**Toy quadcopter with propeller guards**

**Who and why**
- For beginners from about 14 years, who fly indoors and in gardens on calm, dry days.
- They bump into walls and land badly. They give up when a toy breaks or flies for only a few minutes.

**Goals**
- Flies 0.13 h (about 8 minutes) on a charge, at 3.7 V and 17 W on average.
- Carries an optional 10 g camera under the belly, with at least 25 mm clear above the floor.
- Lights tell front from back at a glance. White body, with a mirror-bright accent at each rotor.

**Limits**
- At most 360 x 360 mm over everything and 100 mm high, to fit our carton.
- At most 150 g with battery and camera.

**Duty and environment**
- Drifting against a flat wall at 0.5 m/s, the blades must not touch it.
- Survives a landing on one corner at five times its own weight.
- Stays sound in humid summers up to 40 °C.

**Must fit**
- Our 2.4 GHz gamepad remote, with 100 m of reach in the open.
- Any phone charger with a micro-USB B plug. Full charge within 2 hours.
- The camera's plug: four pins at 1.25 mm pitch.

**Service**
- The buyer changes the battery without tools, and propellers and guards with a small screwdriver.

**Volume, cost and making**
- 100,000 a year.
- Works cost of the aircraft, with battery but without remote: US$9.
- We are a plastics moulder with a hand assembly line. Moulds should open straight; a side slide must earn its cost. The line has screwdrivers and small hand presses.

## Design

**Eight minutes on a small cell**

I start with energy, because it decides the rotors. At 17 W for 0.13 h I need 2.2 Wh, which at 3.7 V is 600 mAh. A pouch cell of that size is 42 x 25 x 9 mm and weighs 16 g.

At the 150 g limit each rotor lifts 0.37 N. The cheapest drive puts a 55 mm propeller straight on a small brushed motor. The ideal hover power of such a disc is about 3 W, so four need 12 W. With a real propeller at about half that efficiency, it is 24 W at the shafts. That breaks the 17 W budget before any motor loss. A 135 mm propeller needs 1.2 W ideal, so I take that.

The large propeller wants torque. I estimate 3.4 mN·m in hover, or 3.7 with the camera. A 7 x 20 mm coreless motor gives about 0.8 mN·m per ampere, so direct drive would take 4.6 A per motor. Brushless motors would manage it, but four motor controllers don't fit a US$9 aircraft. So each rotor gets a brushed motor and one spur stage of 9 to 56 teeth, 6.22 to 1. At 1.65 A that gives 0.8 x 1.65 x 6.22 x 0.9 = 7.4 mN·m. I rate it at 7 peak and 4.5 continuous, which covers hover with the camera.

**Where the rotors go**

The rotor axes lie 116 mm from the centre on the diagonals, so neighbours are 164 mm apart and their blade tips 29 mm. Rotors on one diagonal turn alike, and speeding up one diagonal gives yaw.

A full ring round each rotor would be the obvious guard. It needs 485 mm of rim where an outward arc with curled ends needs about 120 mm, and costs some 7 g over four rotors before extra spokes. A flat wall only ever meets the outward side, so I use the arc. It reaches 78.1 mm from the rotor axis, 10.6 mm beyond the blade tips, and brings the aircraft to 320 mm square.

The arc lies about 10 mm below the blade tips, so the spokes can pass well under them. The guard still meets an upright wall first up to nearly 40° of tilt. Guards are polypropylene, which bends where ABS would crack. Each is a separate part on two pegs and one screw, so the buyer can replace it.

**One moulding holds the gears**

With module 0.3 the gear centres are 9.75 mm apart, which lets the motor stand upright beside the rotor shaft. If the two shells held motor and shaft between them, their fit would set the mesh. Instead a nylon carrier cores the motor seat and both bush seats along one pull. The teeth have 0.1 mm of backlash to absorb what error remains.

The motor seat is 0.13 mm under the can's 7 mm. Damp opens it by about 0.05 mm, warmth by 0.01 and moulding tolerance by 0.04, which leaves 0.03 before the motor's own heat, the can's tolerance and creep. The bores are gauged as moulded and the nylon is conditioned before pressing.

The pinion is nylon and the wheel acetal, both moulded. Nine teeth would be undercut, so I shift the pinion's profile out by 0.45 module and the wheel's in by the same, which leaves the centres alone. A blocked motor draws 5 A, which makes 25 mN·m at the wheel, or 3 N on a tooth. At the tip of a wheel tooth that makes 6 x 3 x 0.72 / (1.8 x 0.52²) = 27 MPa at its root, which acetal bears, as it yields at about 60. The nylon pinion's teeth, 0.46 mm thick at the root, see about 32 MPa by the same sum, which must be checked against warm, damp nylon before release. A resettable fuse ends it.

The rotor shaft is 1.96 mm stainless steel in two oil-filled bronze bushes, 14 mm apart between their middles. Lift presses the wheel's hub against a steel washer under the lower bush. At rest a headed collar lies on the upper bush, so the shaft can't drop when the propeller is off.

**A body that draws straight**

The body is an X of two ABS shells with 0.9 mm walls, parted at a level seam 44 mm above the floor. A flat frame with a small canopy would be lighter to tool, but would leave leads and lamps bare to every crash.

The ports and the power key sit in the rear wall. As closed windows they would need slides. I make them notches open to the seam, and tongues on the lower shell close the two ports. The motor towers do get slides, because their cooling holes face sideways and each motor makes over 1 W of heat in hover. The screw holes in propellers and skids also lie across the pull; whether to core them with slides or drill them has to be costed.

The pod screws do most of the holding. Each passes from below through lower shell, carrier and tower ear into the upper shell, so eight screws clamp all four drives. Eight more close the arms and middle.

**The cell, the boards and the leads**

The rear wall is full, so the cell goes in from below, under the flight board, which also keeps its weight central. A hatch with a moulded spring latch needs no tool. An ABS cradle roofs the bay, carries the flight board and traps the hatch's pins. Forced too far, the hatch is meant to snap out of its hooks rather than break.

The cell plugs in outside the bay, and the pair is stowed crosswise behind it. Four motors at 1.65 A take 6.6 A, so the plug is a 9 A type. Motor leads run through slotted ribs in the arms that hold them clear of the arm screw. The antenna is a 31 mm wire, a quarter wave at 2.4 GHz; a printed one would save the wire but lie flat between cell and motor leads. The charger has its own small board and takes 0.6 A at 5 V. Its two lamps shine through the vents.

Red light boards sit in the front arms and blue ones in the rear, behind clear polycarbonate lenses. The lenses face down and show poorly from above, so each board has a second lamp on its top. A bare 3 mm hole in the roof would show that lamp only within about 8° of straight above. A clear polycarbonate pipe therefore leads its light out, and stands 1.5 mm proud of the arm. The spinners are ABS because it takes chrome plating well.

**Landing**

The camera needs room, so two polypropylene skids hold the body up. The lowest things between them are the skid screws' heads, 29 mm above the floor. Tilted less than about 17° toward a front corner, or 14° toward a rear one, the aircraft lands on a skid, and beyond about 30° on a guard. Between the two, a loop foot under the pod touches first. With 7.5 N sideways at its sole, 15.4 mm below the pod, its two roots of 3.6 x 2.2 mm see about 12 MPa, which is low for ABS with its yield of about 40.

**Assembly and service**

Drives are built on the bench: bushes, motor with pinion, shaft from above, then washer and wheel from below. Feet, lenses, light boards and hatch go into the lower shell. The cradle, key, boards and drives follow from above, then the plugs, towers and upper shell, which has its light pipes cemented in beforehand. Screws close it from below. Skids, guards, propellers and spinners go on last and come off without opening the body. A propeller is held by one cross screw, and its spinner leaves with it.

**Check against the brief**

- Size: met, 320 x 320 x 85 mm against 360 x 360 x 100.
- Mass: within the limit as drawn, but to be weighed. My budget is 108 g, but a tally by groups comes nearer 124 g, or 134 g with the camera. The camera mount, stronger guards and any larger cell asked for below aren't in the model yet and come on top. I have sized the drives for the tally.
- Flight time: narrowly missed on paper. At 17 W the cell gives 7.8 minutes only if fully drained, and at nearly 5 A it yields less than its rated charge; steady hover at about 13 W gives more. The cell must grow or the average draw fall, and the time is to be tested.
- Camera: partly missed. The lift, the 29 mm of room (25 asked) and the four-pin socket at 1.25 mm pitch are there, but the mount isn't designed, and it must leave the hatch free. Before release I must add one that clips on and off by hand; where it grips has to be worked out, and its weight comes on top. The rotors lift about 190 g at 3.7 V, 1.4 times the loaded mass, so climb will fade as the cell empties.
- Lights: to be tested. Red and blue tell front from back, from below through the lenses and from above through the pipes. Each pipe is 3 mm wide and starts 0.5 mm over its lamp, so it takes in light out to 72° from its axis, about nine tenths of the whole. How well lenses and pipes show in daylight and from the side is to be tested. The second lamps take 4 x 0.016 x 3.7 = 0.24 W.
- Finish: met, with white mouldings and a chromed spinner on each rotor.
- Wall at 0.5 m/s: missed on paper for a hit on one guard. Stopping 150 g within 10.6 mm takes 1.8 N on average, but 3.5 N at the end if the guard gives like a spring, and I expect a guard to fold at about 2 N. If one guard takes the whole hit, the blades may touch. At walking pace it will fold. Whether that is allowed, for spokes that weigh little and block little air, is still to be asked of the client. At 0.5 m/s it isn't: before release the spokes must be strengthened until one guard alone stops 150 g short of the blades. Their section has to be worked out and tested, and will cost some lift and some of the 16 g left under the limit.
- Corner landing: the foot holds on paper; the cemented joint, arm and skids are to be tested. A steep landing meets a guard first and folds it, so that case is missed. The stronger guard must also take 7.5 N there and spring back whole, and its one screw and the thin shell round it must bear the leverage; all three are to be tested.
- Humid heat: the motor seat keeps 0.03 mm of grip by the sum above, and the bush seats about 0.01; to be tested. Motor heat, the can's tolerance and creep must first be added to the sum, and the bores tightened if they use up the grip. Vents are open, so rain gets in.
- Radio reach: to be tested. A match with the remote isn't shown either: I still need its protocol to choose the radio.
- Charging: under an hour at 3 W from the plug, plus the taper; the 2 hours are to be tested. The micro-USB B port is fitted.
- Service: met. Hatch and battery plug open by hand, and one cross-recessed screw frees each propeller or guard. The hatch swings to 96° and is longer than the belly is high, so the aircraft must be lifted or turned over.
- Cost: not costed. Brushed motors, moulded gears and mostly straight-opening moulds serve it, but parts, moulds and hand work at 100,000 a year have to be added up against the US$9.

design.py (build123d, millimetres) builds the pieces and their assembly, and ends with product, the parts list, where each made piece names the folder of its shop programs. Its other words: bodies: what moves as one, the first standing still; joins: how the copies of a body hold; joints: a tree, each at 0 in the pose drawn; after: joints that move first; holds_by: the pair that keeps a setting, or hand, or load; lifted: off the floor for this move; stops: copies that meet at the end of a range; couples: gears, screws, belts and cables; followers: pushed along until they touch; cables: drawn only; order: each copy with the way it comes from, and how far; show: about six seconds of the product at work; limbs: a latch, tab or flap that bends as part of its piece; yearly: how many are made in a year; spec: the ratings, loads, sizes and flows of such a product; drives: what moves each axis; tools: tool points with their payload; balances: it walks, flies, swims or balances; tolerances: datums, sizes and fits that matter, by piece. Part 1 of 2:

FILE: design.py
"""32 cm toy quadcopter: an X body in two moulded shells, four geared coreless drives, guards and skids."""

import functools
import math
from itertools import accumulate

from build123d import *


# Heights count from the seam between the shells. The nose points to -y. Along an arm, r runs outward and t across.
SEAM = 44  # above the floor; the plug-in skids reach 19 below the loop feet
REACH = 116  # centre to rotor axis
ARM_ANGLES = (315, 225, 135, 45)  # front left, front right, rear right, rear left
HANDS = (-1, 1, -1, 1)  # seen from above: -1 clockwise
BLADE_ANGLES = (0, 0, -5, 8)  # of each propeller to its arm
WALL = 0.9
DRAFT = 1
LEAN = 2  # of the skin at the seam

# Skin. Rim: r, t, and the r on the ridge at which that rib of the skin starts.
RIM = [(26, 26, 0), (31, 21.7, 3), (38, 17.6, 17), (50, 13.8, 41), (65, 11.5, 62), (80, 9.7, 79), (92, 8.6, 92), (98, 8.6, 98.5),
       (104, 10.2, 105), (110, 12.3, 111), (116, 13.2, 114), (122.7, 11.4, 115.2), (127.6, 6.6, 115.8), (129.4, 0, REACH)]
CROWN = [(0, 22), (25, 20.2), (48, 15.4), (61, 13.7), (72, 12.4), (90, 9.5), (104, 6.6), (118, 4.6), (130, 4.6)]  # radius, height
BELLY = [(0, 11.9), (28, 11.8), (46, 11.6), (55, 11), (66, 7), (80, 5.6), (94, 5.3), (104, 7.6), (113, 8.6), (130, 8.6)]  # radius, depth
FULLNESS = [(0, 2.5, 3), (50, 2.5, 2.5), (90, 2.3, 2.5), (110, 3.5, 3.3), (REACH, 3.5, 3.3)]  # r, above, below; 2 is an ellipse
VENT_R, VENT_T, VENT_PITCH, VENT_LENGTH, VENT_WIDTH, VENT_SLANT = 53.5, 10.6, 2.7, 3.8, 1, -28
PANEL_LINE, PANEL_CROSS_R = [(60, 10.2), (78, 7.7), (95, 5.7)], 85.5  # r, t along each flank, and where a branch drops to the seam
PANEL_WIDTH, PANEL_DEPTH = 0.5, 0.15
ROOF_RIBS = ((40, 14), (67, 9.5))  # r, height of the lower edge
FLOOR_RIBS = (52, 93.5)
RIB = 0.9
LEAD_D, LEAD_Z = 0.8, 1.2  # the motor leads, 28 AWG
LEAD_FORKS, FORK_SLOT, FORK_TOP = ((93.5, 0), (67, -6)), 1.5, 2.8  # r, t on a clockwise arm; each grips its pair of leads

# Screws and their bosses
SCREW_D, SHORT_SCREW, LONG_SCREW = 1.7, 5, 8
PILOT, CLEARANCE, BOSS, WELL = 1.3, 1.9, 3.6, 3.5
BODY_SCREW, BODY_SCREW_Z = (28.3, 9.9), -1  # r, t on a clockwise arm; the other two arms are its mirror image
ARM_SCREW, ARM_SCREW_Z = (67, 0), -2.4
POD_SCREW_X, POD_SCREW_Y, POD_SCREW_Z = -7.9, 8.6, -4.6  # from the rotor axis

# Gear stage
MODULE, PINION_TEETH, WHEEL_TEETH, SHIFT, DEDENDUM, PRESSURE_ANGLE = 0.3, 9, 56, 0.45, 1.4, 20
PINION_THINNING, WHEEL_THINNING = 0.03, 0.07  # 0.1 of backlash: the mesh runs with its centres 0.1 off either way
CENTRES = MODULE * (PINION_TEETH + WHEEL_TEETH) / 2
RATIO = WHEEL_TEETH / PINION_TEETH
PINION_Z, PINION_FACE, PINION_BORE = -5.9, 4, 0.95  # on the motor's knurled shaft
WHEEL_Z, WHEEL_FACE, WHEEL_WEB, WHEEL_HUB, WHEEL_BORE = -5.4, 1.8, 0.9, 4.2, 1.62
MOTOR_D, MOTOR_LENGTH, MOTOR_SHAFT, MOTOR_SHAFT_OUT = 7, 20, 1, 4.4

# Carrier, bushes and rotor shaft
DECK_Z, DECK = -2.6, 1
DECK_TOP = DECK_Z + DECK
DECK_PEGS, DECK_PEG_D = (-19, 10.7), 1.4
SLEEVE_TOP, TUBE_TOP = 4.4, 14
MOTOR_SEAT = MOTOR_D - 0.13  # still tight when the nylon is damp and warm
BUSH_BORE, BUSH_D, BUSH_LENGTH, BUSH_PROUD = 2, 4, 3, 0.2
WASHER, END_PLAY = 0.3, 0.4  # ISO 7089 M2
HUB_TOP = DECK_Z - BUSH_PROUD - WASHER - END_PLAY
SHAFT_D, SHAFT_SEAT_D, SHAFT_Z, SHAFT_TOP, SHAFT_HOLE = 1.96, 1.7, -6.5, 29.3, 1.3  # the seat's knurl passes through the bushes
SHAFT_COLLAR_D, SHAFT_COLLAR, SHAFT_COLLAR_Z = 3.2, 0.8, TUBE_TOP + BUSH_PROUD  # lies on the upper bush and carries the propeller
SHAFT_FLAT, SHAFT_FLAT_Z = 0.68, 25.4  # from the axis; it turns the hub until the cross holes are in line

# Motor tower
TOWER_R, TOWER_TOP, FAIRING_R, FAIRING_TOP, TOWER_WALL = 6.8, 21.4, 4.5, 16.5, 0.95
TOWER_HOLES, TOWER_HOLE_D = ((-CENTRES, 18), (-CENTRES, 10.8), (0, 10.8)), 2

# Propeller. Rows: radius, height of the middle, slope of the chord, camber, thickness.
PROP_R = 67.5
BLADE = [(7, 30.9, 0.2, 0.01, 1.5), (14, 30.3, 0.3, 0.01, 1.2), (28, 30.2, 0.27, 0.011, 1), (48, 30.1, 0.21, 0.012, 0.9), (72, 30, 0.16, 0.013, 0.8)]
BLADE_ROOT = (0, 31.3, 0, 0.01, 1.7)
BLADE_PLAN = [(4, -5), (15, -7.6), (PROP_R, -5), (PROP_R, 5.2), (36, 10.4), (14.5, 12.6), (4, 5)]  # leading edge first
HUB_Z, HUB_D, HUB_BORE, BORE_TOP = SHAFT_COLLAR_Z + SHAFT_COLLAR, 5.3, 2, SHAFT_TOP + 0.3
CROSS_Z, CROSS_SEAT, CROSS_PILOT, CROSS_SCREW_D, CROSS_SCREW = 27.4, 2.5, 1, 1.2, 5  # near the shaft's end, where little bending is left
SPINNER_Z, SPINNER_D, SPINNER_HEIGHT = 33, 8.2, 8
SPIGOT_D, SPIGOT_HEIGHT, SPIGOT_SLIT, SPIGOT_CORE = 4.2, 3.8, 1, 1.8  # its two halves spring, so that the spinner pulls off with 5 to 15 N
SPINNER_BORE, SPIGOT_DRAFT = SPIGOT_D - 0.1, 0.6

# Guard. Spoke rows: radius, height of the middle.
GUARD_R, GUARD_Z, GUARD_THICK, GUARD_HIGH, GUARD_ARC, CURL_R, CURL_ARC = 77.2, 17, 1.8, 3.1, 42, 5, 50
SPOKE = [(0, 6.3), (14, 6.3), (44, 5.6), (56, 6.3), (65, 9), (72, 13.3), (GUARD_R, 17)]
SPOKE_WIDE, SPOKE_HIGH, SPOKE_ANGLE, SPOKE_ROOT_ANGLE = 2.9, 2.3, 35, 60
COLLAR_Z, COLLAR, COLLAR_R, COLLAR_WIDE, COLLAR_ARC = 5, 2.6, 8, 5.6, 64
GUARD_PEG_D, GUARD_PEG, GUARD_BOSS_Z = 2, 3.5, -0.9

# Loop foot: a frame on a curve about FOOT_CENTRE, which counts from the rotor axis
FOOT_Z, FOOT_BAR_Z, FOOT_TOP, FOOT_HALF, FOOT_BAR, FOOT_CORNER = -25, -17.6, -9.6, 9, 2.2, 3.4
FOOT_CENTRE, FOOT_R = -9, 17.2
FOOT_ROOT, FOOT_ROOT_X, FOOT_ROOT_Y = 3.6, 5.3, FOOT_HALF - FOOT_BAR / 2  # the uprights deepen toward the pod
FOOT_TENON, FOOT_PLAY = 2.8, 0.05  # and go into it at their full section

# Skid. Bow: height, x. Legs: height, y, half thickness, half width.
SKID_X = SKID_Y = 25.4
SKID_TOP = -12.4
SKID_BOW = [(-48, 37.6), (-41, 36.8), (-32, 34.4), (-22, 30), (-17, 27.2), (SKID_TOP, SKID_X), (-5, SKID_X)]
SKID_SPLAY = [(-70, 9), (-50, 7), (-44, 5), (-36, 1.7), (-29, 0), (70, 0)]  # y, how far the toe swings out
REAR_LEG = [(-41.6, SKID_Y, 2, 1.7), (-36, SKID_Y, 2.9, 2), (-24, SKID_Y, 3.8, 2.1), (SKID_TOP, SKID_Y, 3, 2.3)]
FRONT_LEG = [(-SEAM, -44.6, 1.7, 2.6), (-41.5, -43.4, 2.2, 3.8), (-30.5, -36.4, 2.3, 4.3), (-21.5, -30.2, 2.4, 4.4), (SKID_TOP, -SKID_Y, 2.4, 3.2)]
FRONT_STRUT = [(-41.6, -26.6, 1.5, 2.2), (-30, -26.2, 1.5, 2.8), (-18, -27, 1.3, 2)]
RUNNER_D, RUNNER_FRONT, RUNNER_REAR = 4.4, -30, 33
SKID_SPIGOT_D, SKID_SPIGOT, SKID_EAR, SKID_SCREW_Y = 4.4, 3, 1.2, 20.2

# Battery bay
BAY_X, BAY_Y, BAY_Z, BAY_TOP, CEILING_Z = 13.2, 27, -12.4, -7.5, -1.4
HATCH, HATCH_GAP, PIP_D, KNUCKLE_R = 1, 0.2, 2, 1.9
HOOK, HOOK_LENGTH, PIP_PLAY, THROAT = 0.6, 2, 0.1, 1.8  # the throat over each hook is narrower than its pip
HINGE_Y, HINGE_Z = BAY_Y - HATCH_GAP - KNUCKLE_R, BAY_Z + KNUCKLE_R
HATCH_OPEN = 2 * math.degrees(math.atan((KNUCKLE_R + HATCH_GAP) / KNUCKLE_R))
LATCH_HALF, LATCH_TOP, LATCH_WALL, LATCH_GAP, LATCH_LEAN, LATCH_BEND, BARB = 7, 0.4, 1.2, 2.1, 1.1, 7, 0.5
TAB = 1  # below the belly; it frees the latch at 3 N, or more while the pad presses the cell
LATCH_FACE = -BAY_Y + HATCH_GAP
LATCH_BACK = LATCH_FACE + 2 * LATCH_WALL + LATCH_GAP
OVERTRAVEL = 0.45  # of the shut hatch at its stops, which lets the barb spring over the rim
STOP_X, STOP_Y, STOP_D = 9.4, -BAY_Y + 2.4, 1.8
HATCH_PRESSED = -math.degrees(OVERTRAVEL / (HINGE_Y - STOP_Y + STOP_D / 2))
CELL_LENGTH, CELL_WIDTH, CELL_HEIGHT, CELL_Y = 42, 25, 9, -1.1
CELL_Z, CELL_END = BAY_Z + HATCH, CELL_Y + CELL_LENGTH / 2
PAD_LENGTH, PAD_WIDTH, PAD = 20, 8, 1.5
# The battery's socket hangs on leads that reach 25 out of the bay. Mated, it is stowed crosswise behind the cell.
BT_SIZE, BT_HEAD, BT_PITCH = (5.6, 3, 7), 6, 2  # BT2.0, without its ribs
BT_SLIP, BT_SLOT_LEDGE = 0.3, 0.2  # the socket passes a slot in the cradle's corner, on its leads from the flight board
STOW_X, STOW_Y, STOW_Z = 8.5, 23.9, CEILING_Z - BT_SIZE[1] / 2
POWER_LEAD_D, POWER_LEAD_Z, POWER_BEND = 1.2, -9.9, 3.6

# Flight board and what stands on it
BOARD_Z, BOARD = 1.6, 0.8
BOARD_TOP = BOARD_Z + BOARD
TAIL = [(20.8, 39.3), (9.4, 35.1), (8, 32.6)]  # along the rear wall
BOARD_EDGE = [(17.5, -22), (19.2, -20.3), (19.2, 29), (20.8, 30.6), *TAIL, (-7.6, 32.6), (-7.6, 28), (-8, 27.6), (-19.2, 27.6), (-19.2, -20.3), (-17.5, -22)]
BOARD_SCREWS = [(x, y) for x in (-16.6, 16.6) for y in (-9, 11)]
BOARD_BOSS_Z = -11.2
MOTOR_SOCKETS = [(14.5, -18.6), (-14.5, -18.6), (-14.5, 17.6), (14.5, 17.6)]
LIGHT_SOCKETS = [(7.6, -18.6), (-7.6, -18.6), (-16.2, 23.4), (16.2, 23.4)]
MOTOR_SOCKET_ANGLES, LIGHT_SOCKET_ANGLES = (180, 0, 0, 180), (180, 180, 0, 0)  # at 0 the plus pin lies toward -x
BATTERY_PADS, CHARGE_SOCKET = [(-11.6, 22.2), (-11.6, 25.9)], (-1.6, 23.8)  # plus, minus
ANTENNA, ANTENNA_LENGTH, ANTENNA_D, ANTENNA_BEND = (0, -17.4), 31, 0.6, 6  # a quarter wave at 2.4 GHz
PH_SIZE, PICO_SIZE = (5.9, 4.5, 6), (4.2, 3.2, 4.2)  # JST PH 2.0 and Molex PicoBlade 1.25, two pins
PICO_PITCH, PLUG_HEAD = 1.25, 1.6
CHARGE_SIZE = (PICO_SIZE[0] + PICO_PITCH, *PICO_SIZE[1:])  # three pins

# Charger board, beside the flight board's tail. It runs on under the vents, through which its two lamps shine
CHARGER_EDGE = [(-40.6, 33.6), (-35, 28), (-8.6, 28), (-8, 28.6), (-8, 32.6), (-9.6, 36.2), (-20, 40), (-29.7, 44.5)]
CHARGER_SCREW, CHARGER_PEG = (-21.8, 35.7), (-10.4, 31)  # on either side of the USB socket
CHARGER_PADS = [(-19.4, 29.6), (-16.7, 29.6), (-14, 29.6)]  # battery plus, ground, USB plus

# Rear wall
PORT_X, PORT_Y, PORT_ANGLE = 14.3, 37.7, 20
USB_WINDOW, USB_SIZE = (8.2, 3, 3.7), (7.5, 5, 2.6)  # micro-USB B; width, height, height of the middle
USB_OUT = 0.9  # the socket reaches into its window: 1 of wall stands before its mouth, where a plug has room for 1.9
TONGUE_IN, TONGUE_GAP = 0.45, 0.1  # both windows are open to the seam, and a tongue of the lower shell closes them
CAMERA_WINDOW, CAMERA_SIZE = (9, 3.6, 4.1), (6.8, 5.5, 3.4)
KEY_WIDTH, KEY_BOTTOM, KEY_TOP, KEY_FACE = 10, -2, 6.4, 37.4
KEY_BACK, KEY_WING, KEY_PLAY, KEY_GAP = 33.6, 1, 0.4, 0.2  # the play keeps tolerances from holding the switch down
SWITCH_SIZE, SWITCH_FACE, PLUNGER, SWITCH_TRAVEL = (4.5, 2.6, 3.3), 31.8, 0.8, 0.2  # Alps SKRT
KEY_STEM = SWITCH_FACE + PLUNGER + KEY_PLAY
KEY_RUNNER, KEY_RUNNER_WIDTH, KEY_RUNNER_Z, KEY_SLIP = 3.6, 1.3, -1.2, 0.15
KEY_TRAVEL = round(KEY_PLAY + SWITCH_TRAVEL, 1)

# Light under each arm
LENS_R, LENS_LENGTH, LENS_WIDTH, LENS_WALL = 81, 18, 7, 1
LIGHT_Z = -BOARD
LENS_Z = LIGHT_Z - LENS_WALL
LIGHT_FROM, LIGHT_TO, LIGHT_WIDTH, LIGHT_PEG, LIGHT_PAD = 58.5, 90, 8.4, (61, 0), (63.4, 2.7)
PIPE_R, PIPE_D, PIPE_Z, PIPE_SEAT, PIPE_TOP = 75, 3, 1.2, 8, 13.5  # from 0.5 over the board's upper lamp out through the roof


def through(rows, x):
    """The values at x on smooth curves through rows (x, value, ...), which never overshoot them."""
    k = max(0, min(len(rows) - 2, sum(row[0] <= x for row in rows) - 1))
    step = rows[k + 1][0] - rows[k][0]
    s, values = (x - rows[k][0]) / step, []
    for i in range(1, len(rows[0])):
        rates = [(b[i] - a[i]) / (b[0] - a[0]) for a, b in zip(rows, rows[1:])]
        slopes = [rates[0], *(2 * p * q / (p + q) if p * q > 0 else 0 for p, q in zip(rates, rates[1:])), rates[-1]]
        values.append((1 + 2 * s) * (1 - s) ** 2 * rows[k][i] + s * (1 - s) ** 2 * step * slopes[k] + s * s * (3 - 2 * s) * rows[k + 1][i] + s * s * (s - 1) * step * slopes[k + 1])
    return values


def steps(start, end, count):
    return [start + (end - start) * k / count for k in range(count + 1)]


def polar(radius, angle):
    return radius * math.cos(math.radians(angle)), radius * math.sin(math.radians(angle))


def post(diameter, base, tip, draft=DRAFT):
    """A drafted boss or core pin along z, which has this diameter at its tip."""
    wide = diameter / 2 + abs(tip - base) * math.tan(math.radians(draft))
    plane = Plane(origin=(0, 0, base), z_dir=(0, 0, tip - base))
    return Solid.make_cone(wide, diameter / 2, abs(tip - base), plane) if draft else Solid.make_cylinder(wide, abs(tip - base), plane)


def slab(length, width, base, tip, draft=DRAFT, at=(0, 0)):
    """A drafted rib or block along z, which has this length and width at its tip."""
    grow = 2 * abs(tip - base) * math.tan(math.radians(draft))
    return Solid.make_loft([Wire.make_rect(length + g, width + g, Plane(origin=(*at, z))) for z, g in ((base, grow), (tip, 0))], ruled=True)


def put(shape, places, mode=Mode.ADD):
    """Adds copies of a feature to the part that is being built, or cuts them from it."""
    add([shape.moved(place if isinstance(place, Location) else Pos(*place)) for place in places], mode=mode)


@functools.cache
def rim_line():
    points = [Vector(r, t) for r, t, _ in RIM]
    run = [0, *accumulate((b - a).length for a, b in zip(points, points[1:]))]
    return Edge.make_spline(points, tangents=[Vector(1, -1).normalized(), Vector(0, -1)], parameters=run, scale=False)


def half_width(r):
    return min((rim_line().position_at(u) for u in steps(0, 1, 300)), key=lambda p: abs(p.X - r)).Y


def skin_point(rim, turn, side):
    """A point on the rib that rises from a rim point (turn 0) to the ridge (turn 90)."""
    ridge = Vector(through([(r, start) for r, _, start in RIM], rim.X)[0], 0)
    power = through(FULLNESS, ridge.X)[side < 0]
    out, up = (abs(v) for v in polar(1, turn))
    out, up = (v / (out**power + up**power) ** (1 / power) for v in (out, up))
    spot = ridge + (rim - ridge) * out
    rows = CROWN if side > 0 else BELLY
    height = through([(-rows[1][0], rows[1][1]), *rows], spot.length)[0] * up
    return spot - (rim - ridge).normalized() * (out * height * math.tan(math.radians(LEAN))) + Vector(0, 0, side * height)


@functools.cache
def skin(side, inset=0):
    """A quarter of the solid body, with its arm along x, above (1) or below (-1) the seam. inset: how far inside the skin."""
    ribs, along = [], steps(0, 1, 40)
    for u in along:
        rim, before, after = (rim_line().position_at(min(1, max(0, u + du))) for du in (0, -0.004, 0.004))
        points = []
        for turn in steps(0, 90, 12):
            near = min(turn, 88)
            across = skin_point(rim, near + 0.5, side) - skin_point(rim, max(near - 0.5, 0), side)
            point = skin_point(rim, turn, side) - (skin_point(after, near, side) - skin_point(before, near, side)).cross(across).normalized() * (-side * inset)
            if u == 0:
                point = Vector((point.X + point.Y) / 2, (point.X + point.Y) / 2, point.Z)
            if turn == 90 or u == 1:
                point = Vector(point.X if u else 0, 0, point.Z)
            points.append(Vector(point.X, point.Y, point.Z if turn else 0))
        ribs.append(Wire([Edge.make_spline(points, parameters=list(range(len(points))))]))
    half = Shell.make_loft(ribs).face()
    rim = min(half.edges(), key=lambda e: abs((e @ 0.5).Z))
    waist = min(half.edges(), key=lambda e: abs((e @ 0.5).X - (e @ 0.5).Y))
    corner, crown = sorted((waist @ 0, waist @ 1), key=lambda p: abs(p.Z))
    border = Edge.make_line((0, 0, 0), corner)
    cut_face = Face(Wire([waist, Edge.make_line(crown, (0, 0, 0)), border]))
    floor = Face(Wire([rim, border, rim.mirror(Plane.XZ), border.mirror(Plane.XZ)]))
    return Solid(Shell([half, half.mirror(Plane.XZ), cut_face, cut_face.mirror(Plane.XZ), floor])).fix()


def four_arms(arm):
    first, *others = ((arm if hand < 0 else arm.mirror(Plane.XZ)).rotate(Axis.Z, angle) for angle, hand in zip(ARM_ANGLES, HANDS))
    return first.fuse(*others, glue=True, tol=1e-4)


def tower_plan(grow=0):
    """The drop-shaped outline round the motor and the rotor shaft."""
    big, small = TOWER_R + grow, FAIRING_R + grow
    angle = math.degrees(math.acos((big - small) / CENTRES))
    (x1, y1), (x2, y2) = polar(big, angle), polar(small, angle)
    x1 -= CENTRES
    return Face(Wire([Edge.make_three_point_arc((x1, y1), (-CENTRES - big, 0), (x1, -y1)), Edge.make_line((x1, -y1), (x2, -y2)),
                      Edge.make_three_point_arc((x2, -y2), (small, 0), (x2, y2)), Edge.make_line((x2, y2), (x1, y1))]))


@functools.cache
def key_outline(grow=0):
    """The power key seen from behind the aircraft, in the plane y = 0."""
    with BuildSketch() as outline:
        with Locations((0, (KEY_TOP + KEY_BOTTOM) / 2)):
            Rectangle(KEY_WIDTH + 2 * grow, KEY_TOP - KEY_BOTTOM + 2 * grow)
        fillet(outline.vertices().group_by(Axis.Y)[-1], 4 + grow)
        fillet(outline.vertices().group_by(Axis.Y)[0], 1.8 + grow)
    return Plane.XZ * outline.sketch.face()


@functools.cache
def key_notch(length=10):
    return Solid.extrude(Pos(0, KEY_BACK + KEY_WING - 1.5) * key_outline(KEY_GAP), (0, length, 0))


def port_place(side, z=0):
    """The middle of the USB (-1) or camera (1) port, with y along its axis and outward."""
    return Pos(side * PORT_X, PORT_Y, z) * Rot(0, 0, side * PORT_ANGLE)


PORTS = ((-1, USB_WINDOW), (1, CAMERA_WINDOW))


@functools.cache
def port_notches():
    with BuildPart() as notches:
        for side, (width, height, z) in PORTS:
            with BuildSketch(Plane(port_place(side) * Plane.XZ.location).offset(2)) as notch:
                with Locations((0, z + height / 2)):
                    Rectangle(width, z + height, align=(Align.CENTER, Align.MAX))
                fillet(notch.vertices().group_by(Axis.Y)[-1], 0.8)
            extrude(amount=-6)
    return notches.solids()


def foot_socket(grow, base, tip, draft=DRAFT):
    """A block round the root of a foot's upright, with its corners rounded as it grows."""
    with BuildPart() as block:
        with BuildSketch(Plane.XY.offset(tip)):
            if grow > FOOT_PLAY:
                RectangleRounded(FOOT_ROOT + 2 * grow, FOOT_BAR + 2 * grow, grow)
            else:
                Rectangle(FOOT_ROOT + 2 * grow, FOOT_BAR + 2 * grow)
        extrude(amount=base - tip, taper=-draft)
    return block.part.solid()


def lead_fork():
    """A slotted rib with a lead-in, which grips two leads side by side."""
    half = FORK_SLOT / 2
    with BuildPart() as fork:
        add(slab(RIB - 0.1, FORK_SLOT + 2 * RIB, -7, FORK_TOP, 0.6))
        with BuildSketch(Plane.YZ):
            floor = LEAD_Z - LEAD_D
            Polygon((-half, floor), (half, floor), (half, FORK_TOP - 0.6), (half + 0.3, FORK_TOP), (-half - 0.3, FORK_TOP), (-half, FORK_TOP - 0.6), align=None)
        extrude(amount=RIB, both=True, mode=Mode.SUBTRACT)
    return fork.part.solid()


@functools.cache
def panel_lines():
    """The grooves on both flanks of an arm, with upright walls so that they draw."""
    with BuildPart() as lines:
        with BuildSketch(Plane.XY.offset(1)):
            SlotArc(Edge.make_three_point_arc(*PANEL_LINE), PANEL_WIDTH)
            with Locations((PANEL_CROSS_R, through(PANEL_LINE, PANEL_CROSS_R)[0])):
                Rectangle(PANEL_WIDTH + 0.2, 4, align=(Align.CENTER, Align.MIN))
            mirror(about=Plane.XZ)
        extrude(amount=12)
    return lines.part.cut(skin(1, PANEL_DEPTH))


POD_SCREWS = [(REACH + POD_SCREW_X, s * POD_SCREW_Y) for s in (-1, 1)]
GUARD_PEGS = [polar(COLLAR_R, s * SPOKE_ROOT_ANGLE) for s in (-1, 1)]
FOOT_ROOTS = [(REACH + FOOT_ROOT_X, s * FOOT_ROOT_Y) for s in (-1, 1)]
FOOT_FLOOR = FOOT_TOP + FOOT_TENON
SKID_SEAT, SKID_SCREW = (((SKID_X + y) / math.sqrt(2), (SKID_X - y) / math.sqrt(2)) for y in (SKID_Y, SKID_SCREW_Y))
# Screw wells that open downward: height of the floor, places on the arm
WELLS = [(BODY_SCREW_Z, [BODY_SCREW]), (ARM_SCREW_Z, [ARM_SCREW]), (POD_SCREW_Z, POD_SCREWS)]
# Blind sockets that open downward: diameter, height of the mouth and of the floor, places on the arm
SOCKETS = [(SKID_SPIGOT_D + 0.15, SKID_TOP, SKID_TOP + SKID_SPIGOT + 0.2, [SKID_SEAT]),
           (PILOT, SKID_TOP, SKID_TOP - SKID_EAR + SHORT_SCREW + 0.6, [SKID_SCREW])]


@functools.cache
def upper_arm():
    guard_pegs, guard_screw, grooves = [(REACH + x, y) for x, y in GUARD_PEGS], (REACH + COLLAR_R, 0), panel_lines()
    with BuildPart() as room:
        add(skin(1, WALL))
        put(post(BOSS, 22, 0, 0.6), [BODY_SCREW, ARM_SCREW, guard_screw, *POD_SCREWS], Mode.SUBTRACT)
        put(post(GUARD_PEG_D + 2 * WALL, 10, 1), guard_pegs, Mode.SUBTRACT)
        put(post(PIPE_D + 2 * WALL + 0.2, 22, PIPE_SEAT, 0.6), [(PIPE_R, 0)], Mode.SUBTRACT)
        add([slab(RIB, 2 * half_width(r), 20, edge, 0.6, (r, 0)) for r, edge in ROOF_RIBS], mode=Mode.SUBTRACT)
    with BuildPart() as arm:
        add(skin(1))
        add(grooves, mode=Mode.SUBTRACT)
        put(post(BOSS + 0.4, 2, COLLAR_Z), [guard_screw, *guard_pegs])
        add(room.part, mode=Mode.SUBTRACT)
        put(post(BOSS, 0, GUARD_BOSS_Z, 0.6), [guard_screw])
        extrude(Pos(REACH, 0) * tower_plan(0.1), amount=12, dir=(0, 0, 1), mode=Mode.SUBTRACT)
        with BuildSketch(Plane.XY.offset(2)):
            for side in (-1, 1):
                with Locations([(VENT_R + k * VENT_PITCH, side * (VENT_T - k * 0.5)) for k in (-1, 0, 1)]):
                    SlotOverall(VENT_LENGTH, VENT_WIDTH, rotation=side * (90 - VENT_SLANT))
        extrude(amount=16, mode=Mode.SUBTRACT)
        put(post(PILOT, 0, ARM_SCREW_Z + LONG_SCREW + 0.6, 0.6), [BODY_SCREW, ARM_SCREW], Mode.SUBTRACT)
        put(post(PILOT, GUARD_BOSS_Z, COLLAR_Z + 1, 0.6), [guard_screw], Mode.SUBTRACT)
        put(post(PILOT, 0, POD_SCREW_Z + LONG_SCREW + 0.5, 0), POD_SCREWS, Mode.SUBTRACT)
        put(post(GUARD_PEG_D + 0.2, 0, 10, 0), guard_pegs, Mode.SUBTRACT)
        put(post(PIPE_D + 0.1, PIPE_SEAT, PIPE_TOP, 0.6), [(PIPE_R, 0)], Mode.SUBTRACT)
    return arm.part.solid()


@functools.cache
def make_upper_shell():
    body, notch, windows = four_arms(upper_arm()), key_notch(), port_notches()
    with BuildPart() as shell:
        add(body)
        add([notch, *windows], mode=Mode.SUBTRACT)
    return shell.part


def bay_opening(bottom=BAY_Z - 1):
    return slab(2 * BAY_X, 2 * BAY_Y, bottom, BAY_TOP, 0.6)


@functools.cache
def hinge_slots():
    """Hooks for the hatch's pips. Forced past its stop, the hatch snaps out over the ramps and comes off unharmed."""
    r = PIP_D / 2 + PIP_PLAY
    toe, way_out = r * math.tan(math.radians(22.5)), HOOK_LENGTH + PIP_D + 0.4
    with BuildPart() as slots:
        for side in (-1, 1):
            with BuildSketch(Plane.YZ.offset(side * (BAY_X + 0.6))):
                with Locations((HINGE_Y, HINGE_Z)):
                    Polygon((r, 4), (-way_out, 4), (-way_out, -3), (-HOOK_LENGTH, -3), (-HOOK_LENGTH, HOOK - r), (-toe - HOOK, HOOK - r), (-toe, -r), (r, -r), align=None)
            extrude(amount=1.1, both=True)
    return slots.solids()


@functools.cache
def lens_plug(grow, base, tip):
    with BuildPart() as plug:
        with BuildSketch(Plane.XY.offset(tip)):
            SlotOverall(LENS_LENGTH + 2 * grow, LENS_WIDTH + 2 * grow)
        extrude(amount=base - tip, taper=-DRAFT)
    return plug.part.solid()


@functools.cache
def lens_body(grow):
    """The lens's side wall, narrowing downward from its flange."""
    with BuildPart() as body:
        with BuildSketch(Plane.XY.offset(LIGHT_Z + 0.5)):
            SlotOverall(LENS_LENGTH + 2 * grow, LENS_WIDTH + 2 * grow)
        extrude(amount=-10, taper=DRAFT)
    return body.part.solid()


@functools.cache
def lower_arm():
    collar, window, fork = lens_plug(0.1 + WALL, -12, LENS_Z), lens_body(0.1), lead_fork()
    foot_boss, foot_cap = foot_socket(WALL, -4, FOOT_TOP), foot_socket(WALL - 0.1, FOOT_TOP + 0.5, FOOT_FLOOR + WALL)
    foot_hole = foot_socket(FOOT_PLAY, FOOT_TOP, FOOT_FLOOR, 0)
    deck_pegs = [(REACH + x, 0) for x in DECK_PEGS]
    with BuildPart() as room:
        add(skin(-1, WALL))
        add([post(WELL + 2 * WALL, -14, 0, 0.6).moved(Pos(BODY_SCREW)), post(WELL + 2 * WALL, -10, LIGHT_Z, 0.6).moved(Pos(ARM_SCREW)),
             post(2.4, -12, LIGHT_Z).moved(Pos(LIGHT_PEG)), collar.moved(Pos(LENS_R, 0))], mode=Mode.SUBTRACT)
        put(post(WELL + 1.5, -10, DECK_Z), POD_SCREWS, Mode.SUBTRACT)
        put(post(2.6, -10, DECK_Z), deck_pegs, Mode.SUBTRACT)
        for diameter, mouth, floor, places in SOCKETS:
            put(post(max(BOSS, diameter + 2 * WALL), mouth - 1, floor + WALL), places, Mode.SUBTRACT)
        put(foot_cap, FOOT_ROOTS, Mode.SUBTRACT)
        add([slab(RIB, 2 * half_width(r) + 2, -13, -2, 0.6, (r, 0)) for r in FLOOR_RIBS], mode=Mode.SUBTRACT)
        put(fork, LEAD_FORKS, Mode.SUBTRACT)
    with BuildPart() as arm:
        add(skin(-1))
        put(foot_boss, FOOT_ROOTS)
        put(post(SKID_SPIGOT_D + 2, -10, SKID_TOP), [SKID_SEAT])
        put(post(BOSS + 1.2, -10, SKID_TOP), [SKID_SCREW])
        add(room.part, mode=Mode.SUBTRACT)
        # Tabs that locate the upper shell, and pegs for the carrier and the light board
        put(slab(RIB - 0.2, 1.2, -2.5, 1.3), [(r, side * (half_width(r) - WALL - 0.95)) for r in FLOOR_RIBS for side in (-1, 1)])
        put(fork & slab(10, 10, -1, 5, 0), LEAD_FORKS)
        put(post(DECK_PEG_D, DECK_Z, DECK_TOP + 0.2, 0), deck_pegs)
        put(post(DECK_PEG_D, LIGHT_Z, 0.2, 0), [LIGHT_PEG])
        put(window, [(LENS_R, 0)], Mode.SUBTRACT)
        for floor, places in WELLS:
            put(post(WELL, -16, floor, 0.6).fuse(post(CLEARANCE, floor, floor + 2.1, 0)), places, Mode.SUBTRACT)
        for diameter, mouth, floor, places in SOCKETS:
            put(post(diameter, mouth, floor, 0), places, Mode.SUBTRACT)
        put(foot_hole, FOOT_ROOTS, Mode.SUBTRACT)
        # Cooling holes under the gears
        put(post(2.6, -10, -5, 0), [(REACH + x, y) for x, y in [(0, 0), (-CENTRES, 0), *(polar(5.2, angle) for angle in range(30, 360, 60))]], Mode.SUBTRACT)
    return arm.part.solid()


@functools.cache
def make_lower_shell():
    body, notch = four_arms(lower_arm()), key_notch()
    key_posts = [(side * (KEY_WIDTH / 2 + KEY_SLIP + 0.75), KEY_BACK - 1) for side in (-1, 1)]
    with BuildPart() as bay:
        add(slab(2 * (BAY_X + 1), 2 * (BAY_Y + 1), BAY_TOP, BAY_Z, 0.6))
        put(slab(3.4, 7.5, BAY_TOP, BAY_Z, 0.6), [(side * (BAY_X + 1), HINGE_Y - 1.65) for side in (-1, 1)])
        put(post(BOSS + 0.2, BOARD_BOSS_Z, CEILING_Z), BOARD_SCREWS)
        put(slab(2.4, RIB, BOARD_BOSS_Z, BAY_TOP - 0.3), [(math.copysign(BAY_X + 1.4, x), y) for x, y in BOARD_SCREWS])
        put(post(PILOT, CEILING_Z, -10, 0), BOARD_SCREWS, Mode.SUBTRACT)
    with BuildPart() as guides:  # for the power key's runners and wings, under the boards' tails, and in the ports
        put(slab(1.4, 5.6, -11, BOARD_Z, 0.6), key_posts)
        put(slab(1.8, 2.2, -11, KEY_RUNNER_Z - KEY_SLIP, 0.6), [(side * (KEY_WIDTH / 2 - 0.4), KEY_BACK - 2.4) for side in (-1, 1)])
        put(slab(3, KEY_WING + 1, BOARD_Z, KEY_BOTTOM + 0.6, 0), [(x, KEY_BACK + (KEY_WING - 1) / 2) for x, _ in key_posts], Mode.SUBTRACT)
        put(post(BOSS, -11.8, BOARD_Z, 0.6).cut(post(PILOT, BOARD_Z, BOARD_TOP - SHORT_SCREW - 0.6, 0)), [CHARGER_SCREW])
        put(post(2.4, -11.8, BOARD_Z, 0.6).fuse(post(DECK_PEG_D, BOARD_Z, BOARD_TOP + 0.2, 0)), [CHARGER_PEG])
        for side, (width, height, z) in PORTS:
            put(slab(width - 2 * TONGUE_GAP - 0.1, WALL - 0.1, -7, z - height / 2, 0.6, (0, TONGUE_IN + WALL / 2)), [port_place(side)])
        add(slab(56, 20, -12, 0, 0, (0, KEY_BACK)) - skin(-1, WALL / 2).rotate(Axis.Z, 45) - skin(-1, WALL / 2).rotate(Axis.Z, 135), mode=Mode.SUBTRACT)
    with BuildPart() as shell:
        add(body)
        add([bay.part, guides.part])
        add([bay_opening(), notch, *hinge_slots()], mode=Mode.SUBTRACT)
    return shell.part


def make_battery_cradle():
    top = CEILING_Z + WALL
    with BuildPart() as cradle:
        add(slab(2 * (BAY_X + WALL), 2 * (BAY_Y + WALL), BAY_TOP, top))
        add(slab(2 * BAY_X, 2 * BAY_Y, BAY_TOP, CEILING_Z), mode=Mode.SUBTRACT)
        put(slab(2.6, BOSS, CEILING_Z, top, 0), [(math.copysign(BAY_X + 1.8, x), y) for x, y in BOARD_SCREWS])
        put(post(BOSS + 0.2, CEILING_Z, BOARD_Z), BOARD_SCREWS)
        put(post(CLEARANCE, CEILING_Z, BOARD_Z, 0), BOARD_SCREWS, Mode.SUBTRACT)
        # Fingers over the hinge's hooks, and stops for the hatch when it is pressed shut
        put(slab(1, PIP_D + 0.6, BAY_TOP, HINGE_Z - PIP_D / 2 - PIP_PLAY + HOOK + THROAT, 0), [(side * (BAY_X + 0.62), HINGE_Y - 0.35) for side in (-1, 1)])
        put(post(STOP_D, CEILING_Z, CELL_Z + OVERTRAVEL, 0.6), [(side * STOP_X, STOP_Y) for side in (-1, 1)])
        add(slab(2 * STOW_X + 1, RIB, CEILING_Z, CEILING_Z - 3.6, 0.6, (0, CELL_END + 0.6)))  # between the cell and its plug
        with BuildSketch(Plane.XY.offset(top)):
            with GridLocations(16.8, 13, 2, 3):
                RectangleRounded(8, 11.4, 1.5)
            with Locations((BT_SLOT_LEDGE - BAY_X, BAY_Y - BT_SLOT_LEDGE)):
                RectangleRounded(BT_SIZE[1] + 2 * BT_SLIP, BT_SIZE[0] + 2 * BT_SLIP, 0.6, align=(Align.MIN, Align.MAX))
        extrude(amount=-WALL, mode=Mode.SUBTRACT)
        add(latch_room(), mode=Mode.SUBTRACT)
    return cradle.part


def latch_room():
    return slab(2 * LATCH_HALF + 1.6, 7.6, BAY_TOP - 1, 1, at=(0, -BAY_Y + 1.4))


def make_battery_hatch():
    half, catch = BAY_X - HATCH_GAP, BAY_TOP + 0.05
    with BuildPart() as hatch:
        with BuildSketch(Plane.YZ):
            with Locations((HINGE_Y, HINGE_Z)):
                Circle(KNUCKLE_R)
                Rectangle(3, 3, align=(Align.MIN, Align.MAX), mode=Mode.INTERSECT)
            with Locations((LATCH_FACE, BAY_Z)):
                Rectangle(HINGE_Y - LATCH_FACE, HATCH, align=Align.MIN)
            Polygon((CELL_END + 0.2, BAY_Z), (HINGE_Y, BAY_Z), (HINGE_Y, HINGE_Z), (CELL_END + 2, HINGE_Z), (CELL_END + 0.2, CELL_Z), align=None)  # stiffens the hinge
        extrude(amount=half, both=True)
        add(slab(2 * LATCH_HALF + 2.6, 2 * (LATCH_WALL + LATCH_GAP + 0.1), BAY_Z, CELL_Z, 0, (0, LATCH_FACE)), mode=Mode.SUBTRACT)
        for side in (-1, 1):
            with BuildSketch(Plane.YZ.offset(side * half)):
                with Locations((HINGE_Y, HINGE_Z)):
                    RectangleRounded(2.6, 2.6, 0.6)
            extrude(amount=-side * 1.4)
            with BuildSketch(Plane.YZ.offset(side * half)):
                with Locations((HINGE_Y, HINGE_Z)):
                    Circle(PIP_D / 2)
            extrude(amount=side * 1.5)
        # U-spring latch: a barb with a lead-in over the bay's rim, and a tab for the thumb nail
        with BuildSketch(Plane.YZ):
            knee, inner, under = LATCH_FACE + LATCH_LEAN, LATCH_BACK - LATCH_WALL, LATCH_TOP - LATCH_WALL
            Polygon((LATCH_FACE + 0.05, BAY_Z - TAB), (LATCH_FACE + WALL - 0.05, BAY_Z - TAB), (LATCH_FACE + LATCH_WALL + 0.05, catch + 1), (knee + LATCH_WALL - 0.1, under),
                    (inner - 0.12, under), (inner, BAY_Z), (LATCH_BACK, BAY_Z), (LATCH_BACK - 0.12, LATCH_TOP - 0.4),
                    (LATCH_BACK - 0.6, LATCH_TOP), (knee + 0.4, LATCH_TOP), (knee, LATCH_TOP - 0.4), (LATCH_FACE + 0.2, catch + 2.2),
                    (-BAY_Y - BARB, catch + 0.4), (-BAY_Y - BARB, catch), (LATCH_FACE - 0.02, catch), align=None)
        extrude(amount=LATCH_HALF, both=True)
    return hatch.part


def make_battery():
    with BuildPart() as cell:
        Box(CELL_WIDTH, CELL_LENGTH, CELL_HEIGHT, align=(Align.CENTER, Align.CENTER, Align.MIN))
        fillet(cell.edges().filter_by(Axis.Y), 2)
    return cell.part


def make_battery_pad():
    with BuildPart() as pad:
        with BuildSketch():
            RectangleRounded(PAD_WIDTH, PAD_LENGTH, 1)
        extrude(amount=PAD)
    return pad.part


def make_drive_carrier():
    ears = [(POD_SCREW_X, side * POD_SCREW_Y) for side in (-1, 1)]
    with BuildPart() as carrier:
        with BuildSketch(Plane.XY.offset(DECK_Z)):
            with Locations((sum(DECK_PEGS) / 2, 0)):
                SlotCenterToCenter(DECK_PEGS[1] - DECK_PEGS[0], 3)
            with Locations((POD_SCREW_X, 0)):
                SlotCenterToCenter(2 * POD_SCREW_Y, BOSS, rotation=90)
            with Locations((-CENTRES, 0)):
                Circle(MOTOR_D / 2 + 1.3)
            Circle(FAIRING_R)
        extrude(amount=DECK)
        put(post(MOTOR_D + 1.5, DECK_TOP, SLEEVE_TOP, 0.6), [(-CENTRES, 0)])
        add(post(BUSH_D + 1.6, DECK_TOP, TUBE_TOP, 0.6))
        add(slab(4, RIB - 0.1, DECK_TOP, SLEEVE_TOP - 0.4, 0.6, (-4, 0)))
        put(post(MOTOR_SEAT, SLEEVE_TOP, DECK_TOP, 0), [(-CENTRES, 0)], Mode.SUBTRACT)
        put(post(4.2, DECK_Z, DECK_TOP, 0), [(-CENTRES, 0)], Mode.SUBTRACT)
        seat = BUSH_LENGTH - BUSH_PROUD
        add([post(BUSH_D - 0.08, TUBE_TOP, TUBE_TOP - seat, 0), post(BUSH_D - 0.08, DECK_Z, DECK_Z + seat, 0),
             post(BUSH_D - 1, TUBE_TOP - seat, DECK_Z + seat, 0.6)], mode=Mode.SUBTRACT)
        rims = [carrier.edges().filter_by(GeomType.CIRCLE).filter_by_position(Axis.Z, z - 0.01, z + 0.01) for z in (SLEEVE_TOP, TUBE_TOP, DECK_Z)]
        chamfer([rim.sort_by(SortBy.RADIUS).filter_by(lambda e: e.is_closed)[0] for rim in rims], 0.25)
        put(post(CLEARANCE, DECK_Z, DECK_TOP, 0), ears, Mode.SUBTRACT)
        put(post(DECK_PEG_D + 0.25, DECK_Z, DECK_TOP, 0), [(x, 0) for x in DECK_PEGS], Mode.SUBTRACT)
    return carrier.part


@functools.cache
def tower_body(inset):
    """The tower's outside, or the room at that depth inside it."""
    with BuildPart() as turret:
        with BuildSketch(Plane.XY.offset(DECK_TOP)):
            with Locations((-CENTRES, 0)):
                Circle(TOWER_R - inset)
        extrude(amount=TOWER_TOP - inset - DECK_TOP, taper=DRAFT)
        fillet(turret.edges().sort_by(Axis.Z)[-1], 1.6 - inset)
    with BuildPart() as body:
        extrude(Pos(0, 0, DECK_TOP) * tower_plan(-inset - 0.05), amount=FAIRING_TOP - inset - DECK_TOP, dir=(0, 0, 1), taper=DRAFT)
        fillet(body.edges().group_by(Axis.Z)[-1], 1.2 - inset)
        add(turret.part)
    return body.part


@functools.cache
def tower_pins(side, length=8):
    """The cooling holes in one side of the tower."""
    return [Solid.make_cylinder(TOWER_HOLE_D / 2, length, Plane(origin=(x, side * (4.4 if x else 2.6), z), z_dir=(0, side, 0))) for x, z in TOWER_HOLES]


def lead_notch():
    return slab(4, 4.4, DECK_TOP - 1, 3, at=(-CENTRES - TOWER_R + 0.6, 0))


def make_motor_tower():
    outside, room = tower_body(0), tower_body(TOWER_WALL)
    with BuildPart() as tower:
        add(outside)
        with BuildSketch(Plane.XY.offset(DECK_TOP)):  # ears on the pod screws
            with Locations((POD_SCREW_X, 0)):
                SlotCenterToCenter(2 * POD_SCREW_Y, BOSS, rotation=90)
                with GridLocations(0, 2 * POD_SCREW_Y, 1, 2):
                    Circle(CLEARANCE / 2, mode=Mode.SUBTRACT)
        extrude(amount=-DECK_TOP)
        add([room, lead_notch()], mode=Mode.SUBTRACT)
        add(post(HUB_D + 1, TUBE_TOP + 1.2, FAIRING_TOP, 0), mode=Mode.SUBTRACT)
        with BuildSketch(Plane.XY.offset(TOWER_TOP)):
            with Locations((-CENTRES, 0)):
                with PolarLocations(3.4, 3, start_angle=60):
                    SlotOverall(3.4, 1.3, rotation=90)
        extrude(amount=-1.5, mode=Mode.SUBTRACT)
        put(post(2, TOWER_TOP - TOWER_WALL, DECK_TOP + MOTOR_LENGTH + 0.3), [(-CENTRES + 1.5, 0)])  # keeps the motor down
        add(tower_pins(1) + tower_pins(-1), mode=Mode.SUBTRACT)
    return tower.part


def make_motor():
    with BuildPart() as can:
        Cylinder(MOTOR_D / 2, MOTOR_LENGTH, align=(Align.CENTER, Align.CENTER, Align.MIN))
        chamfer(can.edges().filter_by(GeomType.CIRCLE), 0.3)
        Cylinder(MOTOR_SHAFT / 2 + 0.02, MOTOR_LENGTH - 3, align=(Align.CENTER, Align.CENTER, Align.MIN), mode=Mode.SUBTRACT)
    return can.part


def make_motor_shaft():
    with BuildPart() as shaft:
        add(post(MOTOR_SHAFT, -MOTOR_SHAFT_OUT, MOTOR_LENGTH - 3.1, 0))
        chamfer(shaft.edges().sort_by(Axis.Z)[0], 0.1)
    return shaft.part


def gear_outline(teeth, shift, addendum, thinning):
    """Involute teeth, the first on +x."""
    pitch, pressure = MODULE * teeth / 2, math.radians(PRESSURE_ANGLE)
    base, tip, root = pitch * math.cos(pressure), pitch + MODULE * (addendum + shift), pitch - MODULE * (DEDENDUM - shift)
    involute = lambda angle: math.tan(angle) - angle
    half = (math.pi / 2 + 2 * shift * math.tan(pressure) - thinning / MODULE) / teeth + involute(pressure)
    flank = [(r, math.degrees(half - involute(math.acos(base / r)))) for r in steps(max(base, root), tip, 4)]
    foot, edges = flank[0][1], []
    for middle in steps(0, 360, teeth)[:-1]:
        up, down = ([Vector(polar(r, middle + side * angle)) for r, angle in flank] for side in (-1, 1))
        edges += [Edge.make_spline(up), Edge.make_three_point_arc(up[-1], polar(tip, middle), down[-1]), Edge.make_spline(down[::-1]),
                  Edge.make_three_point_arc(polar(root, middle + foot), polar(root, middle + 180 / teeth), polar(root, middle + 360 / teeth - foot))]
        if root < base:
            edges += [Edge.make_line(polar(root, middle - foot), up[0]), Edge.make_line(down[0], polar(root, middle + foot))]
    return Face(Wire(edges))


def make_pinion():
    with BuildPart() as pinion:
        extrude(gear_outline(PINION_TEETH, SHIFT, 0.85, PINION_THINNING), amount=PINION_FACE, dir=(0, 0, 1))
        add(post(PINION_BORE, 0, PINION_FACE, 0), mode=Mode.SUBTRACT)
    return pinion.part


def make_gear_wheel():
    rim = MODULE * WHEEL_TEETH / 2 - 1.5
    with BuildPart() as wheel:
        extrude(Pos(0, 0, WHEEL_Z) * gear_outline(WHEEL_TEETH, -SHIFT, 1, WHEEL_THINNING), amount=WHEEL_FACE, dir=(0, 0, 1))
        add(post(2 * rim, WHEEL_Z + WHEEL_FACE, WHEEL_Z + WHEEL_WEB, 3), mode=Mode.SUBTRACT)
        add(post(WHEEL_HUB, SHAFT_Z, HUB_TOP, 0))
        with BuildSketch(Plane.XY.offset(WHEEL_Z)):
            with PolarLocations((rim + WHEEL_HUB / 2) / 2, 6):
                Circle(1.3)
        extrude(amount=WHEEL_WEB, mode=Mode.SUBTRACT)
        add(post(WHEEL_BORE, SHAFT_Z, HUB_TOP, 0), mode=Mode.SUBTRACT)
        chamfer(wheel.edges().group_by(Axis.Z)[-1].sort_by(SortBy.LENGTH)[0], 0.2)
    return wheel.part


def shaft_profile(stock=0):
    """Radius and height, from the lower end's middle round to the upper one's. stock: what is left on the journal and stem for grinding."""
    collar, seat, journal = SHAFT_COLLAR_D / 2, SHAFT_SEAT_D / 2, SHAFT_D / 2 + stock
    return [(0, SHAFT_Z), (seat - 0.2, SHAFT_Z), (seat, SHAFT_Z + 0.3), (seat, HUB_TOP - 0.15), (journal, HUB_TOP), (journal, SHAFT_COLLAR_Z), (collar, SHAFT_COLLAR_Z),
            (collar, HUB_Z), (journal, HUB_Z), (journal, SHAFT_TOP - 0.3), (journal - 0.2, SHAFT_TOP), (0, SHAFT_TOP)]


def shaft_flat(y, z):
    """What lies beyond the flat, from z upward."""
    return slab(2 * SHAFT_D, SHAFT_D, z, SHAFT_TOP + 1, 0, (0, y + SHAFT_D / 2))


def make_rotor_shaft():
    with BuildPart() as shaft:
        with BuildSketch(Plane.XZ):
            Polygon(*shaft_profile(), align=None)
        revolve(axis=Axis.Z)
        add(shaft_flat(SHAFT_FLAT, SHAFT_FLAT_Z), mode=Mode.SUBTRACT)
        with Locations((0, 0, CROSS_Z)):
            Cylinder(SHAFT_HOLE / 2, 2 * SHAFT_D, rotation=(90, 0, 0), mode=Mode.SUBTRACT)
    return shaft.part


def make_bush():
    with BuildPart() as bush:
        add(post(BUSH_D, 0, BUSH_LENGTH, 0))
        chamfer(bush.edges().filter_by(GeomType.CIRCLE), 0.15)
        add(post(BUSH_BORE, 0, BUSH_LENGTH, 0), mode=Mode.SUBTRACT)
    return bush.part


def make_thrust_washer():  # ISO 7089 M2
    with BuildPart() as washer:
        with BuildSketch():
            Circle(2.5)
            Circle(1.1, mode=Mode.SUBTRACT)
        extrude(amount=WASHER)
    return washer.part


def blade_curve(x, face, half):
    """Three points across the blade at x, on its top (1), middle (0) or underside (-1)."""
    rows = [(-r, z, -slope, camber, thick) for r, z, slope, camber, thick in BLADE[::-1]] + [BLADE_ROOT] + BLADE
    z, slope, camber, thick = through(rows, x)
    return [Vector(x, y, z - slope * y - camber * y * y + face * (thick if y == 0 else 0.7) / 2) for y in (-half, 0, half)]


def cross_hole(length=8):
    """The spot face and pilot hole of the cross screw."""
    return Solid.make_cylinder(1.3, length, Plane(origin=(0, CROSS_SEAT, CROSS_Z), z_dir=(0, 1, 0))).fuse(
        Solid.make_cylinder(CROSS_PILOT / 2, HUB_D + 1, Plane(origin=(0, CROSS_SEAT, CROSS_Z), z_dir=(0, -1, 0))))

@functools.cache
def make_clockwise_propeller():
    sections = []
    for x in steps(-PROP_R - 2.5, PROP_R + 2.5, 40):
        top, under = blade_curve(x, 1, 14), blade_curve(x, -1, 14)
        sections.append(Face(Wire([Edge.make_spline(top), Edge.make_line(top[-1], under[-1]), Edge.make_spline(under[::-1]), Edge.make_line(under[0], top[0])])))
    with BuildPart() as propeller:
        loft(sections)
        with BuildSketch(Plane.XY.offset(HUB_Z)) as plan:
            Polygon(*BLADE_PLAN, *[(-x, -y) for x, y in BLADE_PLAN], align=None)
            fillet(plan.vertices().filter_by(lambda v: abs(abs(v.X) - 36) < 1), 120)
            fillet(plan.vertices().filter_by(lambda v: 14 < abs(v.X) < 16 or abs(v.X) > PROP_R - 1), 2.4)
        extrude(amount=SPINNER_Z, mode=Mode.INTERSECT)
        add([post(HUB_D, SPINNER_Z - 2, HUB_Z, 0.6), post(SPINNER_D + 0.4, SPINNER_Z - 2.9, SPINNER_Z, 0), post(SPIGOT_D, SPINNER_Z, SPINNER_Z + SPIGOT_HEIGHT, SPIGOT_DRAFT)])
        chamfer(propeller.edges().sort_by(Axis.Z)[-1], 0.3)
        # A D-shaped bore for the shaft, and the cored and slit spigot
        bore = post(HUB_BORE, HUB_Z, BORE_TOP, 0).cut(shaft_flat(SHAFT_FLAT + 0.04, SHAFT_FLAT_Z + 0.3))
        add([bore, post(SPIGOT_CORE, SPINNER_Z + SPIGOT_HEIGHT, BORE_TOP, 0.6)], mode=Mode.SUBTRACT)
        add(slab(SPIGOT_D + 1, SPIGOT_SLIT, SPINNER_Z + SPIGOT_HEIGHT, SPINNER_Z), mode=Mode.SUBTRACT)
        chamfer(propeller.edges().group_by(Axis.Z)[0].sort_by(SortBy.LENGTH)[0], 0.3)
        add(cross_hole(2), mode=Mode.SUBTRACT)
    return propeller.part


def make_anticlockwise_propeller():
    other_hand = make_clockwise_propeller()
    with BuildPart() as propeller:
        mirror(other_hand, about=Plane.YZ)
    return propeller.part


def make_spinner():
    r, bore, floor = SPINNER_D / 2, SPINNER_BORE / 2, SPINNER_HEIGHT - 1.8
    mouth = bore + SPIGOT_HEIGHT * math.tan(math.radians(SPIGOT_DRAFT))
    with BuildPart() as spinner:
        with BuildSketch(Plane.XZ):
            with BuildLine():
                Polyline((0, floor), (0.7, floor), (bore, SPIGOT_HEIGHT + 0.2), (mouth, 0.6), (mouth + 0.3, 0), (r, 0), (r - 0.05, 0.8), (r - 0.4, 1))
                ThreePointArc((r - 0.4, 1), (2.7, 4.5), (0.8, SPINNER_HEIGHT - 0.3))
                Polyline((0.8, SPINNER_HEIGHT - 0.3), (0.3, SPINNER_HEIGHT), (0, SPINNER_HEIGHT), (0, floor))
            make_face()
        revolve(axis=Axis.Z)
    return spinner.part


def spoke(root, tip):
    """Oval sections from the collar out to the guard's arc."""
    root, tip, sections = Vector(root), Vector(tip), []
    for s in steps(0, 1, 26):
        spot = root + (tip - root) * s
        plane = Plane(origin=spot + Vector(0, 0, through(SPOKE, spot.length)[0]), x_dir=(0, 0, 1), z_dir=tip - root)
        sections.append(Face(Wire([Edge.make_ellipse(SPOKE_HIGH / 2, SPOKE_WIDE / 2, plane)])))
    return sections


def make_guard():
    with BuildPart() as guard:
        with BuildLine(Plane.XY.offset(GUARD_Z)) as path:
            CenterArc((0, 0), GUARD_R, -GUARD_ARC, 2 * GUARD_ARC)
            for side in (-1, 1):
                CenterArc(polar(GUARD_R - CURL_R, side * GUARD_ARC), CURL_R, side * GUARD_ARC, side * CURL_ARC)
        line = path.wire()
        with BuildSketch(Plane(origin=line @ 0, x_dir=(0, 0, 1), z_dir=line % 0)):
            RectangleRounded(GUARD_HIGH, GUARD_THICK, 0.7)
        sweep(path=line)
        with BuildSketch(Plane.XY.offset(COLLAR_Z)):
            SlotArc(Edge.make_circle(COLLAR_R, start_angle=-COLLAR_ARC, end_angle=COLLAR_ARC), COLLAR_WIDE)
        extrude(amount=COLLAR)
        fillet(guard.faces().filter_by(Plane.XY).sort_by(SortBy.AREA).filter_by(lambda f: abs(f.center().Z - COLLAR_Z - COLLAR) < 0.01)[-1].edges(), 0.5)
        for side in (-1, 0, 1):
            loft(spoke(polar(COLLAR_R + 1.5, side * SPOKE_ROOT_ANGLE), polar(GUARD_R, side * SPOKE_ANGLE)))
        put(post(GUARD_PEG_D, COLLAR_Z, COLLAR_Z - GUARD_PEG, 0), GUARD_PEGS)
        chamfer(guard.edges().group_by(Axis.Z)[0], 0.3)
        put(post(CLEARANCE, COLLAR_Z, COLLAR_Z + COLLAR, 0), [(COLLAR_R, 0)], Mode.SUBTRACT)
    return guard.part


def make_loop_foot():
    inner, roots = FOOT_HALF - FOOT_BAR, [(FOOT_ROOT_X, side * FOOT_ROOT_Y) for side in (-1, 1)]
    with BuildPart() as foot:
        with BuildSketch(Plane.YZ) as frame:
            with Locations((0, FOOT_Z)):
                Rectangle(2 * FOOT_HALF, FOOT_TOP - FOOT_Z, align=(Align.CENTER, Align.MIN))
            fillet(frame.vertices().group_by(Axis.Y)[0], FOOT_CORNER)
            with Locations((0, FOOT_Z + FOOT_BAR)):
                RectangleRounded(2 * inner, FOOT_BAR_Z - FOOT_Z - FOOT_BAR - 0.8, 1.3, align=(Align.CENTER, Align.MIN), mode=Mode.SUBTRACT)
            with Locations([(side * (inner + 0.7) / 2, FOOT_BAR_Z + 0.8) for side in (-1, 1)]):
                RectangleRounded(inner - 0.7, 12, 0.8, align=(Align.CENTER, Align.MIN), mode=Mode.SUBTRACT)
            with Locations((0, FOOT_TOP)):
                Rectangle(1.4, 1.2, align=(Align.CENTER, Align.MIN))
        extrude(amount=12)
        with BuildSketch(Plane.XY.offset(FOOT_Z)):
            with Locations((FOOT_CENTRE, 0)):
                Circle(FOOT_R + FOOT_BAR / 2)
                Circle(FOOT_R - FOOT_BAR / 2, mode=Mode.SUBTRACT)
        extrude(amount=-FOOT_Z, mode=Mode.INTERSECT)
        # Each upright's gusset, which ends as its tenon
        back, front = FOOT_ROOT_X - FOOT_ROOT / 2, FOOT_ROOT_X + FOOT_ROOT / 2
        for _, y in roots:
            with BuildSketch(Plane.XZ.offset(-y)):
                Polygon((front - 1.2, FOOT_Z + FOOT_CORNER), (front - 0.4, FOOT_Z + FOOT_CORNER), (front, FOOT_TOP), (front, FOOT_FLOOR), (back, FOOT_FLOOR), (back, FOOT_TOP - 1.5), align=None)
            extrude(amount=FOOT_BAR / 2, both=True)
        chamfer(foot.edges().group_by(Axis.Z)[-1], 0.3)
    return foot.part


def skid_middle(y, z):
    """The x of the skid's middle surface."""
    return through(SKID_BOW, z)[0] + through(SKID_SPLAY, y)[0]


def skid_leg(rows):
    sections = []
    for z in steps(rows[0][0], rows[-1][0], 12):
        y, thick, wide = through(rows, z)
        ring = [(thick * c, y + wide * s) for c, s in (polar(1, angle) for angle in range(0, 360, 30))]
        sections.append(Face(Wire([Edge.make_spline([Vector(skid_middle(v, z) + u, v, z) for u, v in ring], periodic=True, parameters=list(range(13)))])))
    return sections


@functools.cache
def make_left_skid():
    z, seats = RUNNER_D / 2 - SEAM, [(SKID_X, side * SKID_Y) for side in (-1, 1)]
    with BuildPart() as skid:
        with BuildSketch(Plane.XY.offset(z)):
            with Locations((skid_middle(0, z), (RUNNER_FRONT + RUNNER_REAR) / 2)):
                SlotOverall(RUNNER_REAR - RUNNER_FRONT, RUNNER_D, rotation=90)
                Rectangle(RUNNER_D, 100, align=(Align.MIN, Align.CENTER), mode=Mode.INTERSECT)
        revolve(axis=Axis((skid_middle(0, z), 0, z), (0, 1, 0)))
        for rows in (REAR_LEG, FRONT_STRUT, FRONT_LEG):
            loft(skid_leg(rows))
        with BuildSketch(Plane.XY.offset(SKID_TOP)):  # ears for the screws
            with Locations([(SKID_X, side * (SKID_Y + SKID_SCREW_Y - 1) / 2) for side in (-1, 1)]):
                SlotCenterToCenter(SKID_Y - SKID_SCREW_Y - 1, BOSS + 0.6, rotation=90)
        extrude(amount=-SKID_EAR)
        put(post(SKID_SPIGOT_D, SKID_TOP, SKID_TOP + SKID_SPIGOT, 0), seats)
        chamfer(skid.edges().group_by(Axis.Z)[-1], 0.3)
        add(skid_holes(), mode=Mode.SUBTRACT)
    return skid.part
